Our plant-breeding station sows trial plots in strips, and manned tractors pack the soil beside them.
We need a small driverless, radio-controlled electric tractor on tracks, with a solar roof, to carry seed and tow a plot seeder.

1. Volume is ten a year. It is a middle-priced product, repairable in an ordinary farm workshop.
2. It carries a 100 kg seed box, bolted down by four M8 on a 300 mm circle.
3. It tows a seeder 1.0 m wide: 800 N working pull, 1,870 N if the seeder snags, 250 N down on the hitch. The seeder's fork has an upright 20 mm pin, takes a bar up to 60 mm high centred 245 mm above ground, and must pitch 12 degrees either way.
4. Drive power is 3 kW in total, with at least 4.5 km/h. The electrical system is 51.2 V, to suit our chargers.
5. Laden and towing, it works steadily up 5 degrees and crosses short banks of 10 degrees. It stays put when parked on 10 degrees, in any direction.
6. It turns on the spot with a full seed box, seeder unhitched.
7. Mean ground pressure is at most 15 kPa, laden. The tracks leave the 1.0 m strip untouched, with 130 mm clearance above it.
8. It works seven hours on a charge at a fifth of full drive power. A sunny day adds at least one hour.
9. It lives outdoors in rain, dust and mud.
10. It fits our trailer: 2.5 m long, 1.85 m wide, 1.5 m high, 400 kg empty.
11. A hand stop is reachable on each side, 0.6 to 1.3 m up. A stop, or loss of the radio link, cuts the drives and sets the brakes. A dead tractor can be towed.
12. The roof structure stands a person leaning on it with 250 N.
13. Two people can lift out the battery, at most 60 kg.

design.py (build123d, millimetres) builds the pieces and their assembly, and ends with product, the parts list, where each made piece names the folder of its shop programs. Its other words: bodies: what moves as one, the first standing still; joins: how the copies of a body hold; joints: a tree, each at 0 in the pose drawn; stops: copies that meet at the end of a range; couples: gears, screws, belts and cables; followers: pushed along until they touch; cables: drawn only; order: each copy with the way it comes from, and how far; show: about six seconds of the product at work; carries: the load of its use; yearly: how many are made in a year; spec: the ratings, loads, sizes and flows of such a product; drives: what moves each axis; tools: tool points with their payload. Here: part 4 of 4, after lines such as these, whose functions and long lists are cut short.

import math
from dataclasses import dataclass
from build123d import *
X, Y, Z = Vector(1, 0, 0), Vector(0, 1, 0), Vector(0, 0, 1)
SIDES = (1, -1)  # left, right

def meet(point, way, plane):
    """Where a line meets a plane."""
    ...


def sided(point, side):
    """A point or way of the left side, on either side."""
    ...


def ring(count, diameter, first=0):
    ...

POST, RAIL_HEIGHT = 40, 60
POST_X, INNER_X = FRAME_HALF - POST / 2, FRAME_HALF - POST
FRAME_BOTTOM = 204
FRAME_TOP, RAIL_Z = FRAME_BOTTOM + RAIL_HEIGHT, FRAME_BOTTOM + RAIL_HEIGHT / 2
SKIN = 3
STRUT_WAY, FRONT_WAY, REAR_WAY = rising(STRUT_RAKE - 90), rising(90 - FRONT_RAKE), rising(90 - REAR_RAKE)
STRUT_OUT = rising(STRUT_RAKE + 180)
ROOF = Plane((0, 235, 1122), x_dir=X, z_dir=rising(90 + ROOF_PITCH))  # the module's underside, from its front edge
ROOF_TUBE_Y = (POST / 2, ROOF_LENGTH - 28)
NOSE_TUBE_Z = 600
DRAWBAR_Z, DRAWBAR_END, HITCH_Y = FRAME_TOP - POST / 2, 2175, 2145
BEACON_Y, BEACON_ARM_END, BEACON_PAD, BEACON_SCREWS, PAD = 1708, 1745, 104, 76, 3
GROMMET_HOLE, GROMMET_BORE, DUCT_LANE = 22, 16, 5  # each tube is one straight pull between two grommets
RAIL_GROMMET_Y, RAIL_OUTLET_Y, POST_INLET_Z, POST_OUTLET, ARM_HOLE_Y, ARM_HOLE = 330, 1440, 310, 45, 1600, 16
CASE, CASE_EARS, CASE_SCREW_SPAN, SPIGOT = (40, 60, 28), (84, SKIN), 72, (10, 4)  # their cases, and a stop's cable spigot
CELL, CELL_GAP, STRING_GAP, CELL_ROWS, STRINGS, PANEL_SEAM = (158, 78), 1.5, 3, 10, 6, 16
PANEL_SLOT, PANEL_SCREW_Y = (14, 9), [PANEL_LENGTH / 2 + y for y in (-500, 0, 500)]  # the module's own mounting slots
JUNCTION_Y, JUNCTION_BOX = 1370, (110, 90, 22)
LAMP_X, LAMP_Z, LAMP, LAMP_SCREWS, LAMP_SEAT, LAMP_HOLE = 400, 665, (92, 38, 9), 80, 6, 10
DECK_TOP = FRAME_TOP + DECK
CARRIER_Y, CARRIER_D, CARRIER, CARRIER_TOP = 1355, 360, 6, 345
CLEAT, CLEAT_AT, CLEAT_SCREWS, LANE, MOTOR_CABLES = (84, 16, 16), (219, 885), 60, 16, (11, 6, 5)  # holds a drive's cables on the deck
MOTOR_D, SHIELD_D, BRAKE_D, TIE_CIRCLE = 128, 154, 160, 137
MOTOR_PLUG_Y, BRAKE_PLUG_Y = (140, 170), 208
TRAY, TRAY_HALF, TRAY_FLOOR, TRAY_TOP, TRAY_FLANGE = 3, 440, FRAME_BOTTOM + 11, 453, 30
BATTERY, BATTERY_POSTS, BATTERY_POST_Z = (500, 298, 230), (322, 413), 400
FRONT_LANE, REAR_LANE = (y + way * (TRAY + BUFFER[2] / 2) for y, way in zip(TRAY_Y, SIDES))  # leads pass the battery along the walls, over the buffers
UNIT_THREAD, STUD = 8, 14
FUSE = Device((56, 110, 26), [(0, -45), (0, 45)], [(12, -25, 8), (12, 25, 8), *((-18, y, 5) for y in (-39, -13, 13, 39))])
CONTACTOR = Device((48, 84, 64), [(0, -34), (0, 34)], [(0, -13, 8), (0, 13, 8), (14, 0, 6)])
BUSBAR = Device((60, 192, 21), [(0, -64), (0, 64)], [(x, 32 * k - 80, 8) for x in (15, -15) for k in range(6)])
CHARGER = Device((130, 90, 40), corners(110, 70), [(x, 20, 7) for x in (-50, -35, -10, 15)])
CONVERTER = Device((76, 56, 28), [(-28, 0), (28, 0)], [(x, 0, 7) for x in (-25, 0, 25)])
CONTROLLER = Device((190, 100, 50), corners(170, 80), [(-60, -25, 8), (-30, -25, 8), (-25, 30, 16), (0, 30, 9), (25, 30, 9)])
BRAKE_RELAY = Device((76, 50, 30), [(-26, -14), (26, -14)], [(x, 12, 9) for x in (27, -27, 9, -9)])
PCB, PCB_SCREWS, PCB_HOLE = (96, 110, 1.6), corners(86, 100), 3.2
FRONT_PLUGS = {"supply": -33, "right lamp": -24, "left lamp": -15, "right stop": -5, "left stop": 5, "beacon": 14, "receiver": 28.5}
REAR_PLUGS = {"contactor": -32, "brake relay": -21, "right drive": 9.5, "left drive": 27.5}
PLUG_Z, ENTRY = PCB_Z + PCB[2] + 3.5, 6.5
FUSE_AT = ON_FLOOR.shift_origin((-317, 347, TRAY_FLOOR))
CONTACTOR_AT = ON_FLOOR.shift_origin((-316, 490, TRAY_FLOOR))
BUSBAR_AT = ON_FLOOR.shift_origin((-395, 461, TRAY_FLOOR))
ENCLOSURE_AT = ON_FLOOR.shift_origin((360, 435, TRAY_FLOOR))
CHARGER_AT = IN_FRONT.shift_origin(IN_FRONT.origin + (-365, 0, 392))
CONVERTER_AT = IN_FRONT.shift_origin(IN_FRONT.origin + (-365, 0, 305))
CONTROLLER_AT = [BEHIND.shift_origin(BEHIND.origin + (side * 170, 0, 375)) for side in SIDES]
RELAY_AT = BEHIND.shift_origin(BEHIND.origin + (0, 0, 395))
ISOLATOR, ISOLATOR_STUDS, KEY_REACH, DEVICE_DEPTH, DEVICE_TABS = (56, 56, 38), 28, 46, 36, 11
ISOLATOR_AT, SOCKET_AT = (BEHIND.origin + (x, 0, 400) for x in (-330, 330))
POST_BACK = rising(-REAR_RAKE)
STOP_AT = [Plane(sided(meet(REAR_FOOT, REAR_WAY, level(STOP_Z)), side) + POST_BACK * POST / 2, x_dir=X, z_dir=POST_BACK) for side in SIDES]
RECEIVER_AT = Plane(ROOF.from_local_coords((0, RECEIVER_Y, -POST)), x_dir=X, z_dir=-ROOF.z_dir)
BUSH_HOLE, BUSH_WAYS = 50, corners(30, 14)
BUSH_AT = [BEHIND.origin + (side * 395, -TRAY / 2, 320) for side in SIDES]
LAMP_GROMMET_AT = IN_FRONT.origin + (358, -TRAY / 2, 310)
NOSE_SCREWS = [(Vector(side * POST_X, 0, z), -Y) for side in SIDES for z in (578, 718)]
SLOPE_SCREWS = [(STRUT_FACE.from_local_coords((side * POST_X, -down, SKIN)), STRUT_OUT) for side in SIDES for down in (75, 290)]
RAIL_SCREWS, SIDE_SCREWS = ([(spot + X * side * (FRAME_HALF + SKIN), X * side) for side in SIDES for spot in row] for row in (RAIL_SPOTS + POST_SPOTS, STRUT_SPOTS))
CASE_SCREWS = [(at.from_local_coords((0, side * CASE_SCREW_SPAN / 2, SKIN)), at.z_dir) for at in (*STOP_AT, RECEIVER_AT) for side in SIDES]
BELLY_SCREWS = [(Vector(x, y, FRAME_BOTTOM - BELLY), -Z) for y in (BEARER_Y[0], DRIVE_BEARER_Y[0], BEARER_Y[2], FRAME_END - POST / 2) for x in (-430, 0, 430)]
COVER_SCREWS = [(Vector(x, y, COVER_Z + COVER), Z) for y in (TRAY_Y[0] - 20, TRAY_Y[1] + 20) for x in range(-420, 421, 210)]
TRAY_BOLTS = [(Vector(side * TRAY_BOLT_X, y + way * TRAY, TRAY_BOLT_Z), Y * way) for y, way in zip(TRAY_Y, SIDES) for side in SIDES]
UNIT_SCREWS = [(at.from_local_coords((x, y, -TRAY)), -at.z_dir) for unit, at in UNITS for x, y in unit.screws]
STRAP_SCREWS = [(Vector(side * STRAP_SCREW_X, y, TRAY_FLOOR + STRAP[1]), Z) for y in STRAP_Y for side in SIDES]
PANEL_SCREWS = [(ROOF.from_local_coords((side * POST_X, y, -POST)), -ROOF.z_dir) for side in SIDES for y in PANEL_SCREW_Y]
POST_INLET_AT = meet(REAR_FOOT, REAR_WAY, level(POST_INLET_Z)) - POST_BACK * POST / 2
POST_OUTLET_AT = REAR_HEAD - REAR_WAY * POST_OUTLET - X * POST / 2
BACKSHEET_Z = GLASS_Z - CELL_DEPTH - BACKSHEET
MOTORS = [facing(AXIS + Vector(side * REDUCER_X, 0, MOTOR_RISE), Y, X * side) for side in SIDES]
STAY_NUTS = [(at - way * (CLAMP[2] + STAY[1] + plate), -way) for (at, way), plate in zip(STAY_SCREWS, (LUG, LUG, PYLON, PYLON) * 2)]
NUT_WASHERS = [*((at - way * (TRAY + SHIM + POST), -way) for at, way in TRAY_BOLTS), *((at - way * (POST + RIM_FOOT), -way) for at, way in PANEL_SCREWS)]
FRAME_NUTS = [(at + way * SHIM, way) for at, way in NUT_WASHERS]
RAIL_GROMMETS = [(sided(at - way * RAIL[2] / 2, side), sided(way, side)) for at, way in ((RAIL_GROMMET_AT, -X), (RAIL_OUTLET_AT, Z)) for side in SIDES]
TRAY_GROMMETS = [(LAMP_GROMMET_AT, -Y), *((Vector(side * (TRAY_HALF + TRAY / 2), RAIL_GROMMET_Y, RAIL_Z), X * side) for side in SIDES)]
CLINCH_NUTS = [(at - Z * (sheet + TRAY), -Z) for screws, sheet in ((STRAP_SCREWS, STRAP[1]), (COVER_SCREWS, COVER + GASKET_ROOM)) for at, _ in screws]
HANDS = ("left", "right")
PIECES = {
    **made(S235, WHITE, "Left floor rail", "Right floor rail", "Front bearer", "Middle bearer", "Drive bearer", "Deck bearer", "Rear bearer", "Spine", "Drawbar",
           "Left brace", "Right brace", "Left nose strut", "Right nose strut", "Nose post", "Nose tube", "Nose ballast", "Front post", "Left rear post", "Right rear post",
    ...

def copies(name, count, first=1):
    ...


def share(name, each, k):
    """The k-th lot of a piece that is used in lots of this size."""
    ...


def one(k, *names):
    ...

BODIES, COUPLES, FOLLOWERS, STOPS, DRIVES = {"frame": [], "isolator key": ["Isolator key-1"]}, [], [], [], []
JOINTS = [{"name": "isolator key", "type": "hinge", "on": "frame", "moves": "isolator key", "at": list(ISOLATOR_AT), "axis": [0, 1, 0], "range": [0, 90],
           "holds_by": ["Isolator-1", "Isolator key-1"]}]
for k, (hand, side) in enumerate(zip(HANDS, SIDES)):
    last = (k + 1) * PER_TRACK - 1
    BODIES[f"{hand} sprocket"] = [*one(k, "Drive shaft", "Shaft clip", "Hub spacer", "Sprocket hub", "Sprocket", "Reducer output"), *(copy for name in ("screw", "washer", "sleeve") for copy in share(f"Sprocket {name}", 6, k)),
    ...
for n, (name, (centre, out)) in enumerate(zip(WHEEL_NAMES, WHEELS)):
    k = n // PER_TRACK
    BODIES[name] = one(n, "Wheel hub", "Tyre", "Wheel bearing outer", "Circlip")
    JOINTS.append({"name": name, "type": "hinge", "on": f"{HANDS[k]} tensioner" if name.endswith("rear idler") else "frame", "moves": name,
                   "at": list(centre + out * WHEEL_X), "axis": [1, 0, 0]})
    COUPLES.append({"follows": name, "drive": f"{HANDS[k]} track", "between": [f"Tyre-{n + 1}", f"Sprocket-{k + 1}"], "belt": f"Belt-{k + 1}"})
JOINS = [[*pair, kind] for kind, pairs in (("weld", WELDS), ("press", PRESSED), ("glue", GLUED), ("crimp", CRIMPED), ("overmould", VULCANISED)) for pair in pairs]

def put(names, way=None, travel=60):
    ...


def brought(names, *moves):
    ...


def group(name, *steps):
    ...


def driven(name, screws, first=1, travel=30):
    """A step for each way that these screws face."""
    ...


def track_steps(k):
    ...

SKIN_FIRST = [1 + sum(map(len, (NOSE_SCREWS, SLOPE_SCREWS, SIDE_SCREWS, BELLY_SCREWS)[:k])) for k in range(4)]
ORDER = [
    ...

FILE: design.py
    group("tray", put("Battery tray-1"), put("Tray end-1", X), put("Tray end-2", -X), put(copies("Clinch nut", len(CLINCH_NUTS)), -Z),
          *(brought(f"Battery buffer-{k + 1}", Y * way * 20, Z * 240) for k, way in enumerate(SIDES)),
          put(["Signal gland-1", "Power gland-1"], Y), *driven("Grommet", TRAY_GROMMETS, len(RAIL_GROMMETS) + 1),
          put(["Fuse block-1", "Contactor-1", "Busbar-1"], Z, 260), put("@control box", Z, 260),
          brought("Isolator-1", -Y * 60, Z * 120), put("Charge socket-1", Y, 90), put("Panel nut-1", Y),
          {**put("Isolator key-1", Y), "turn": {"at": list(ISOLATOR_AT), "axis": [0, 1, 0], "angle": 90}}, brought("Panel nut-2", -Y * 60, Z * 120),
          brought("Converter-1", Y * 40, Z * 220), brought("Charge controller-1", Y * 40, Z * 140), put([*copies("Motor controller", 2), "Brake relay-1"], Y),
          *driven("Unit screw", UNIT_SCREWS, travel=60), put(copies("Terminal boot", 4), Y)),
    brought("@tray", (0, 0, 400), (1200, 0, 0)), put(copies("Tray shim", 4), -Z),
    *(brought(copies("Frame screw", 2, len(PANEL_SCREWS) + 1 + 2 * k), Y * way * 70, Z * 260) for k, way in enumerate(SIDES)),
    *driven("Frame washer", NUT_WASHERS[: len(TRAY_BOLTS)], travel=20), *driven("Lock nut", FRAME_NUTS[: len(TRAY_BOLTS)], len(STAY_NUTS) + 1, 20),
    brought("Battery-1", (0, 0, 400), (1000, 0, 0)),
    *(step for k in (0, 1) for step in (group(f"strap {k + 1}", put(one(k, "Battery strap")), put(share("Strap pad", 2, k), -Z, 240)), put(f"@strap {k + 1}", Z, 260))),
    *driven("Strap screw", STRAP_SCREWS),
    put(["Beacon base-1", "Beacon lens-1"], ROOF.z_dir), put(copies("Unit screw", 2, len(UNIT_SCREWS) + 1), -ROOF.z_dir),
    *(put(one(k, "Stop housing", "Stop button"), POST_BACK) for k in (0, 1)), put("Receiver-1", -ROOF.z_dir), *driven("Rail screw", CASE_SCREWS, len(RAIL_SCREWS) + 1),
    put(["Module rim-1", "Module seal-1", "Module backsheet-1", *copies("Cell string", 2 * STRINGS), "Module glass-1", "Junction box-1"], ROOF.z_dir, 120),
    *(brought(copies(name, len(PANEL_SCREW_Y), first + k * len(PANEL_SCREW_Y)), X * side * -60, Z * -150, X * side * 300) for k, side in enumerate(SIDES)
      for name, first in (("Frame washer", len(TRAY_BOLTS) + 1), ("Lock nut", len(STAY_NUTS) + len(TRAY_BOLTS) + 1))),
    *driven("Frame washer", PANEL_SCREWS, len(NUT_WASHERS) + 1), *driven("Frame screw", PANEL_SCREWS, travel=65),
    group("cover", put("Battery cover-1"), put("Cover gasket-1", -Z)),
    brought("@cover", (0, 0, 100), (0, 100, 0), (0, 0, 250), (1200, 0, 0)), *driven("Cover screw", COVER_SCREWS),
    put("Belly plate-1", -Z), *driven("Skin screw", BELLY_SCREWS, SKIN_FIRST[3]),
    *(brought(f"Side plate-{k + 1}", Z * 160, X * side * 300) for k, side in enumerate(SIDES)), *driven("Skin screw", SIDE_SCREWS, SKIN_FIRST[2]), *driven("Rail screw", RAIL_SCREWS),
    put("Lower nose plate-1", STRUT_OUT), *driven("Skin screw", SLOPE_SCREWS, SKIN_FIRST[1]),
    group("nose", put("Upper nose plate-1"), *(put(one(k, "Headlamp body", "Headlamp lens"), -Y) for k in (0, 1)), put(copies("Lamp screw", 4), -Y), put(copies("Lamp nut", 4), Y)),
    put("@nose", -Y), *driven("Skin screw", NOSE_SCREWS),
    *track_steps(0), *track_steps(1),
]


# ---------------------------------------------------------------- cables
def lead(d, colour, *points):
    """A cable along straights between these points, with bends of over three diameters' radius."""
    points = [Vector(*p) for p in points]
    ways = [(b - a).normalized() for a, b in zip(points, points[1:])]
    stations = [(points[0], ways[0])]
    for corner, before, after in zip(points[1:], ways, ways[1:]):
        setback = 3.3 * d * math.tan(math.radians(before.get_angle(after)) / 2)
        stations += [(corner - before * setback, before), (corner + after * setback, after)]
    stations.append((points[-1], ways[-1]))
    return {"d": d, "finish": f"{colour} rubber", "through": [["frame", [round(v, 1) for v in at], [round(v, 3) for v in way]] for at, way in stations]}


def terminal(unit, at, k):
    return at.from_local_coords((*unit.terminals[k][:2], unit.size[2] + STUD))


def at_x(point, x):
    return Vector(x, point.Y, point.Z)


def at_y(point, y):
    return Vector(point.X, y, point.Z)


def at_z(point, z):
    return Vector(point.X, point.Y, z)


def plug(name):
    """The point of a plug on the control board, inside the enclosure."""
    x, way = (FRONT_PLUGS[name], -1) if name in FRONT_PLUGS else (REAR_PLUGS[name], 1)
    return ENCLOSURE_AT.from_local_coords((x, way * (PCB[1] / 2 - 2), PLUG_Z))


def gland_way(gland, way):
    return BUSH_AT[gland] + Vector(BUSH_WAYS[way][0], 0, BUSH_WAYS[way][1])


def roof_point(x, y, z):
    return ROOF.from_local_coords((x, y, z))


def duct(side, lane):
    """From inside the tray, along the floor rail, and across the corner into the rear post; lane 1 is the outermost of three."""
    shift = lane * DUCT_LANE
    x, y, low = side * (POST_X + shift), RAIL_GROMMET_Y - shift, FRAME_BOTTOM + 10
    wide, inlet = x + side * DUCT_LANE, at_x(POST_INLET_AT, x)
    return [Vector(side * (TRAY_HALF - 12), y, RAIL_Z), Vector(wide, y, RAIL_Z), Vector(wide, y + 50, RAIL_Z), Vector(x, y + 150, low), Vector(x, RAIL_OUTLET_Y, low),
            meet(inlet, POST_BACK, Plane.XZ.offset(-RAIL_OUTLET_Y)), inlet + POST_BACK * POST / 2]


def to_roof(side, lane):
    """Through the duct, up the rear post and out under the roof."""
    way = duct(side, lane)
    top = sided(POST_OUTLET_AT, side) + REAR_WAY * lane * DUCT_LANE
    return [*way, at_x(top, way[-1].X + side * DUCT_LANE), at_x(top, side * (INNER_X - 40 + 20 * lane))]


BATTERY_PLUS, BATTERY_MINUS = (Vector(-BATTERY[0] / 2 - 18, y, BATTERY_POST_Z) for y in BATTERY_POSTS)
FUSE_IN, FUSE_OUT, CONVERTER_FUSED, CONVERTER_FEED, CHARGER_FUSED, SOCKET_FUSED = (terminal(FUSE, FUSE_AT, k) for k in range(6))
CONTACTOR_OUT, CONTACTOR_IN, COIL = (terminal(CONTACTOR, CONTACTOR_AT, k) for k in range(3))
PLUS, MINUS = ([terminal(BUSBAR, BUSBAR_AT, 6 * pole + k) for k in range(6)] for pole in range(2))
SUN_PLUS, SUN_MINUS, CHARGE_MINUS, CHARGE_PLUS = (terminal(CHARGER, CHARGER_AT, k) for k in range(4))
CONVERTER_MINUS, CONVERTER_PLUS, CONVERTER_OUT = (terminal(CONVERTER, CONVERTER_AT, k) for k in range(3))
SWITCH_OUT, SWITCH_IN = (ISOLATOR_AT + Vector(x, -TRAY - ISOLATOR[2] - STUD, 0) for x, _ in ring(2, ISOLATOR_STUDS))
SOCKET_TABS = [SOCKET_AT + Vector(x, -DEVICE_DEPTH - STUD, 0) for x, _ in ring(2, DEVICE_TABS)]
LUG_DROP = -Z * 6  # a second lug on a stud

# Rail 51.2 V: battery, 80 A fuse, isolator, contactor, busbar; 66 A rated, and 108 A for the seconds of the drives' peak.
#   Each motor controller takes 54 A at peak from the busbar, and feeds its motor's phases, Hall sensors and thermistor.
#   Its ramp keeps a start to 0.5 m/s2, so that the laden tractor does not rear.
#   Its brake output reaches the brake through one contact of the brake relay.
#   A latched hand release opens that circuit inside the brake, and the controller then refuses to drive.
# Rail 34 V, 10 A: solar module to charge controller, which feeds the battery through a 15 A fuse; the charge socket through a 25 A fuse.
#   The solar leads are double-insulated, bear the module's short-circuit current, and get their plugs after they are pulled in.
# Rail 12 V, 5 A: converter, fed behind the isolator through a 5 A fuse, to the control board J1.
#   Stop chain: 12 V, left stop J8, right stop J10, the receiver's stop relay J7, then the coils of contactor J2 and brake relay J11, and Q1.
#   Opening any link drops both: the drives lose the battery and both brake coils are cut, even while the motors are driven by the load.
#   J3, J4 headlamps (Q2); J9 beacon (Q3).
# Rail 5 V, 0.3 A: regulator U1 on the board, for the microcontroller and the receiver on J7.
#   J5, J6 carry throttle, direction, speed pulses and motor temperature between board and motor controllers.
# Like plugs have like pins: supply JST VH 2-way, lights XH 2-way, coils XH 3-way, stops PH 3-way, drives XH 5-way, receiver XH 6-way.
#   The left stop's lead closes pins 1 and 2 and the right one's 2 and 3, so both stay in the chain in either socket.
# The red leads, the busbar's black leads and the solar leads are single cores; the others hold all cores of their plug
CABLES = [
    lead(8, "red", BATTERY_PLUS, at_x(BATTERY_PLUS, FUSE_IN.X), FUSE_IN),
    lead(8, "red", FUSE_OUT, at_z(FUSE_OUT, 360), (SWITCH_IN.X, 440, 365), at_y(SWITCH_IN, 495), SWITCH_IN),
    lead(8, "red", SWITCH_OUT, at_y(SWITCH_OUT, CONTACTOR_IN.Y), CONTACTOR_IN),
    lead(8, "red", CONTACTOR_OUT, at_z(CONTACTOR_OUT, 328), at_z(PLUS[3], 328), PLUS[3]),
    lead(8, "black", BATTERY_MINUS, at_x(BATTERY_MINUS, MINUS[1].X), MINUS[1]),
    lead(4, "red", CHARGE_PLUS, at_y(CHARGE_PLUS, CHARGER_FUSED.Y), at_z(CHARGER_FUSED, 300), CHARGER_FUSED),
    lead(4, "black", CHARGE_MINUS, at_y(CHARGE_MINUS, 360), at_z(MINUS[0], 320), MINUS[0]),
    lead(3, "black", CONVERTER_MINUS, at_y(CONVERTER_MINUS, 330), (-430, 400, 290), at_x(MINUS[2] + LUG_DROP, -432), MINUS[2] + LUG_DROP - X * 4),
    lead(3, "red", CONVERTER_PLUS, at_y(CONVERTER_PLUS, 320), at_z(CONVERTER_FUSED, 272), CONVERTER_FUSED),
    lead(5, "red", CONVERTER_FEED, at_z(CONVERTER_FEED, 280), (-356, 360, 287), at_x(CONTACTOR_IN + LUG_DROP, -356), CONTACTOR_IN + LUG_DROP - X * 4),
    lead(5, "grey", CONVERTER_OUT, at_y(CONVERTER_OUT, 320), (-322, 330, 345), (-320, FRONT_LANE, 325), (-250, FRONT_LANE, 300), (280, FRONT_LANE, 300), at_y(plug("supply"), 300), plug("supply")),
    lead(4, "red", SOCKET_TABS[0], at_y(SOCKET_TABS[0], 515), (290, 515, 385), (290, REAR_LANE, 355), (-266, REAR_LANE, 355), (-266, 440, 300), at_z(SOCKET_FUSED, 300), SOCKET_FUSED),
    lead(4, "black", SOCKET_TABS[1], at_y(SOCKET_TABS[1], 524), (280, 524, 420), (280, REAR_LANE, 425), (-262, REAR_LANE, 425), (-290, 450, 425), at_z(MINUS[2], 425), MINUS[2]),
    lead(4, "grey", plug("contactor"), at_y(plug("contactor"), REAR_LANE), (250, REAR_LANE, 275), (-255, REAR_LANE, 275), (-274, 560, 322), at_z(COIL, 322) + X * 28, at_z(COIL, 322), COIL),
]
for k, side in enumerate(SIDES):
    controller_at, motor = CONTROLLER_AT[k], MOTORS[k]
    for pole, (colour, studs) in enumerate((("red", PLUS), ("black", MINUS))):
        stud, end = studs[4 + k], terminal(CONTROLLER, controller_at, pole)
        height, turn = gland_way(1, k).Z, 690 + 14 * (1 - k) + 8 * pole
        CABLES.append(lead(6, colour, stud, at_z(stud, height), Vector(stud.X, turn, height), Vector(stud.X + 70, turn, end.Z), at_y(end, turn), end))
    ends = [(MOTOR_PLUG_Y[0], BRAKE_D / 2), (MOTOR_PLUG_Y[1], BRAKE_D / 2), (BRAKE_PLUG_Y, BRAKE_D / 2 + 6)]
    for n, ((along, reach), d) in enumerate(zip(ends, MOTOR_CABLES)):
        start, end = terminal(CONTROLLER, controller_at, 2 + n), (motor * Pos(-reach, 0, along)).position
        lane, low = side * (CLEAT_AT[0] + LANE * (1 - n)), DECK_TOP + d / 2
        if along == BRAKE_PLUG_Y:
            relay_in, relay_out = (terminal(BRAKE_RELAY, RELAY_AT, first + k) for first in (0, 2))
            CABLES.append(lead(d, "black", start, at_y(start, 678), at_y(relay_in, 678), relay_in))
            start = relay_out
        CABLES.append(lead(d, "black", start, at_y(start, 712 + 40 * n), Vector(lane, 840, low), Vector(lane, 930, low), at_x(end, lane), end))
    start, way, spigot = plug(f"{HANDS[k]} stop"), duct(side, 1), STOP_AT[k].offset(-SPIGOT[1]).origin
    across = [at_y(start, way[0].Y)] if side > 0 else [at_y(start, FRONT_LANE), Vector(325, FRONT_LANE, 270), Vector(-370, FRONT_LANE, 270), at_x(way[0], -400)]
    CABLES.append(lead(4, "yellow", start, *across, *way[1:], at_x(STOP_AT[k].offset(-POST / 2).origin, way[-1].X + side * DUCT_LANE), spigot))
    lamp = Vector(side * LAMP_X, 8, LAMP_Z)
    start, port = plug(f"{HANDS[k]} lamp"), LAMP_GROMMET_AT + X * 3 * side
    CABLES.append(lead(4, "black", start, at_y(start, 325), at_y(port, 300), at_y(port, 200 - 10 * k), Vector(port.X, 135 - 10 * k, 400),
                       *(Vector(x, SKIN + POST + 2.5, NOSE_TUBE_Z) for x in ([lamp.X] if side > 0 else [300, lamp.X])), at_y(lamp, SKIN + POST + 2.5), lamp))
    socket = controller_at.from_local_coords((CONTROLLER.size[0] / 2 + 8, 30, CONTROLLER.size[2] / 2))
    start, port = plug(f"{HANDS[k]} drive"), gland_way(0, 2 * k)
    CABLES.append(lead(5, "grey", start, at_y(start, 545), at_y(port, 560), at_y(port, socket.Y + 4 * side),
                       *([at_x(socket, 330)] if side > 0 else [Vector(330, 620, 300), Vector(40, 620, 300), at_x(socket, -25)]), socket))
RELAY_PLUG, RELAY_PORT = RELAY_AT.from_local_coords((0, BRAKE_RELAY.size[1] / 2 + 5, BRAKE_RELAY.size[2] / 2)), gland_way(0, 1)
RECEIVER_PLUG = RECEIVER_AT.from_local_coords((CASE[0] / 2 + 5, 0, CASE[2] / 2))
BEACON_WAY, RECEIVER_WAY = to_roof(1, 0), to_roof(1, -1)
CABLES += [
    lead(4, "grey", plug("brake relay"), at_y(plug("brake relay"), 545), at_y(RELAY_PORT, 566), at_y(RELAY_PORT, 610), Vector(330, 603, 295), at_z(RELAY_PLUG, 295), RELAY_PLUG),
    lead(5, "grey", plug("receiver"), at_y(plug("receiver"), RECEIVER_WAY[0].Y), *RECEIVER_WAY[1:],
         *(roof_point(x, ROOF_TUBE_Y[1] - 4, -POST - 2.5) for x in (350, 120)), at_x(RECEIVER_PLUG, 70), RECEIVER_PLUG),
    lead(4, "black", plug("beacon"), at_y(plug("beacon"), BEACON_WAY[0].Y), *BEACON_WAY[1:], *(roof_point(x, ROOF_TUBE_Y[1] + 4, -POST - 2) for x in (350, 130)),
         roof_point(60, ARM_HOLE_Y, -POST - 25), *(roof_point(0, ARM_HOLE_Y, z) for z in (-POST - 25, -POST / 2)), roof_point(0, BEACON_Y, -POST / 2), roof_point(0, BEACON_Y, PAD))]
for colour, end, lane, y in (("red", SUN_PLUS, -1, 15), ("black", SUN_MINUS, 0, -15)):
    box_end = roof_point(-JUNCTION_BOX[0] / 2 - STUD, JUNCTION_Y + y, BACKSHEET_Z - JUNCTION_BOX[2] / 2)
    way = to_roof(-1, lane)
    CABLES.append(lead(5, colour, end, at_y(end, way[0].Y + 4), at_x(way[0], -405 + 10 * lane), *way[1:], box_end - X * 260, box_end))

product = {
    "name": "Solar tracked electric tractor",
    "yearly": 10,
    "pieces": PIECES,
    "bodies": BODIES,
    "joins": JOINS,
    "joints": JOINTS,
    "stops": STOPS,
    "couples": COUPLES,
    "followers": FOLLOWERS,
    "drives": DRIVES,
    "tools": [{"on": "Carrier plate-1", "at": [0, CARRIER_Y, CARRIER_TOP], "payload_kg": 100}],
    "cables": CABLES,
    "order": ORDER,
    "show": [{"light": True, "seconds": 0.5},
             {"move": {"left track": 360, "right track": 360}, "seconds": 2, "steady": True},
             {"move": {"left track": 540, "right track": 180}, "seconds": 1.5},
             {"move": {"left track": 0, "right track": 0}, "seconds": 2}],
    "carries": [{"on": ["Carrier plate-1"], "newtons": 1000}],
    "spec": {"grams": 366000,
             "volts": 51.2, "watts": 3000,
             # The pull of both tracks at rated torque, and the most that an implement's tongue may weigh
             "loads": [{"on": "Hitch bush-1", "newtons": newtons, "way": way, "at": [0, HITCH_Y, DRAWBAR_Z]} for newtons, way in ((1870, [0, 1, 0]), (250, [0, 0, -1]))]},
}
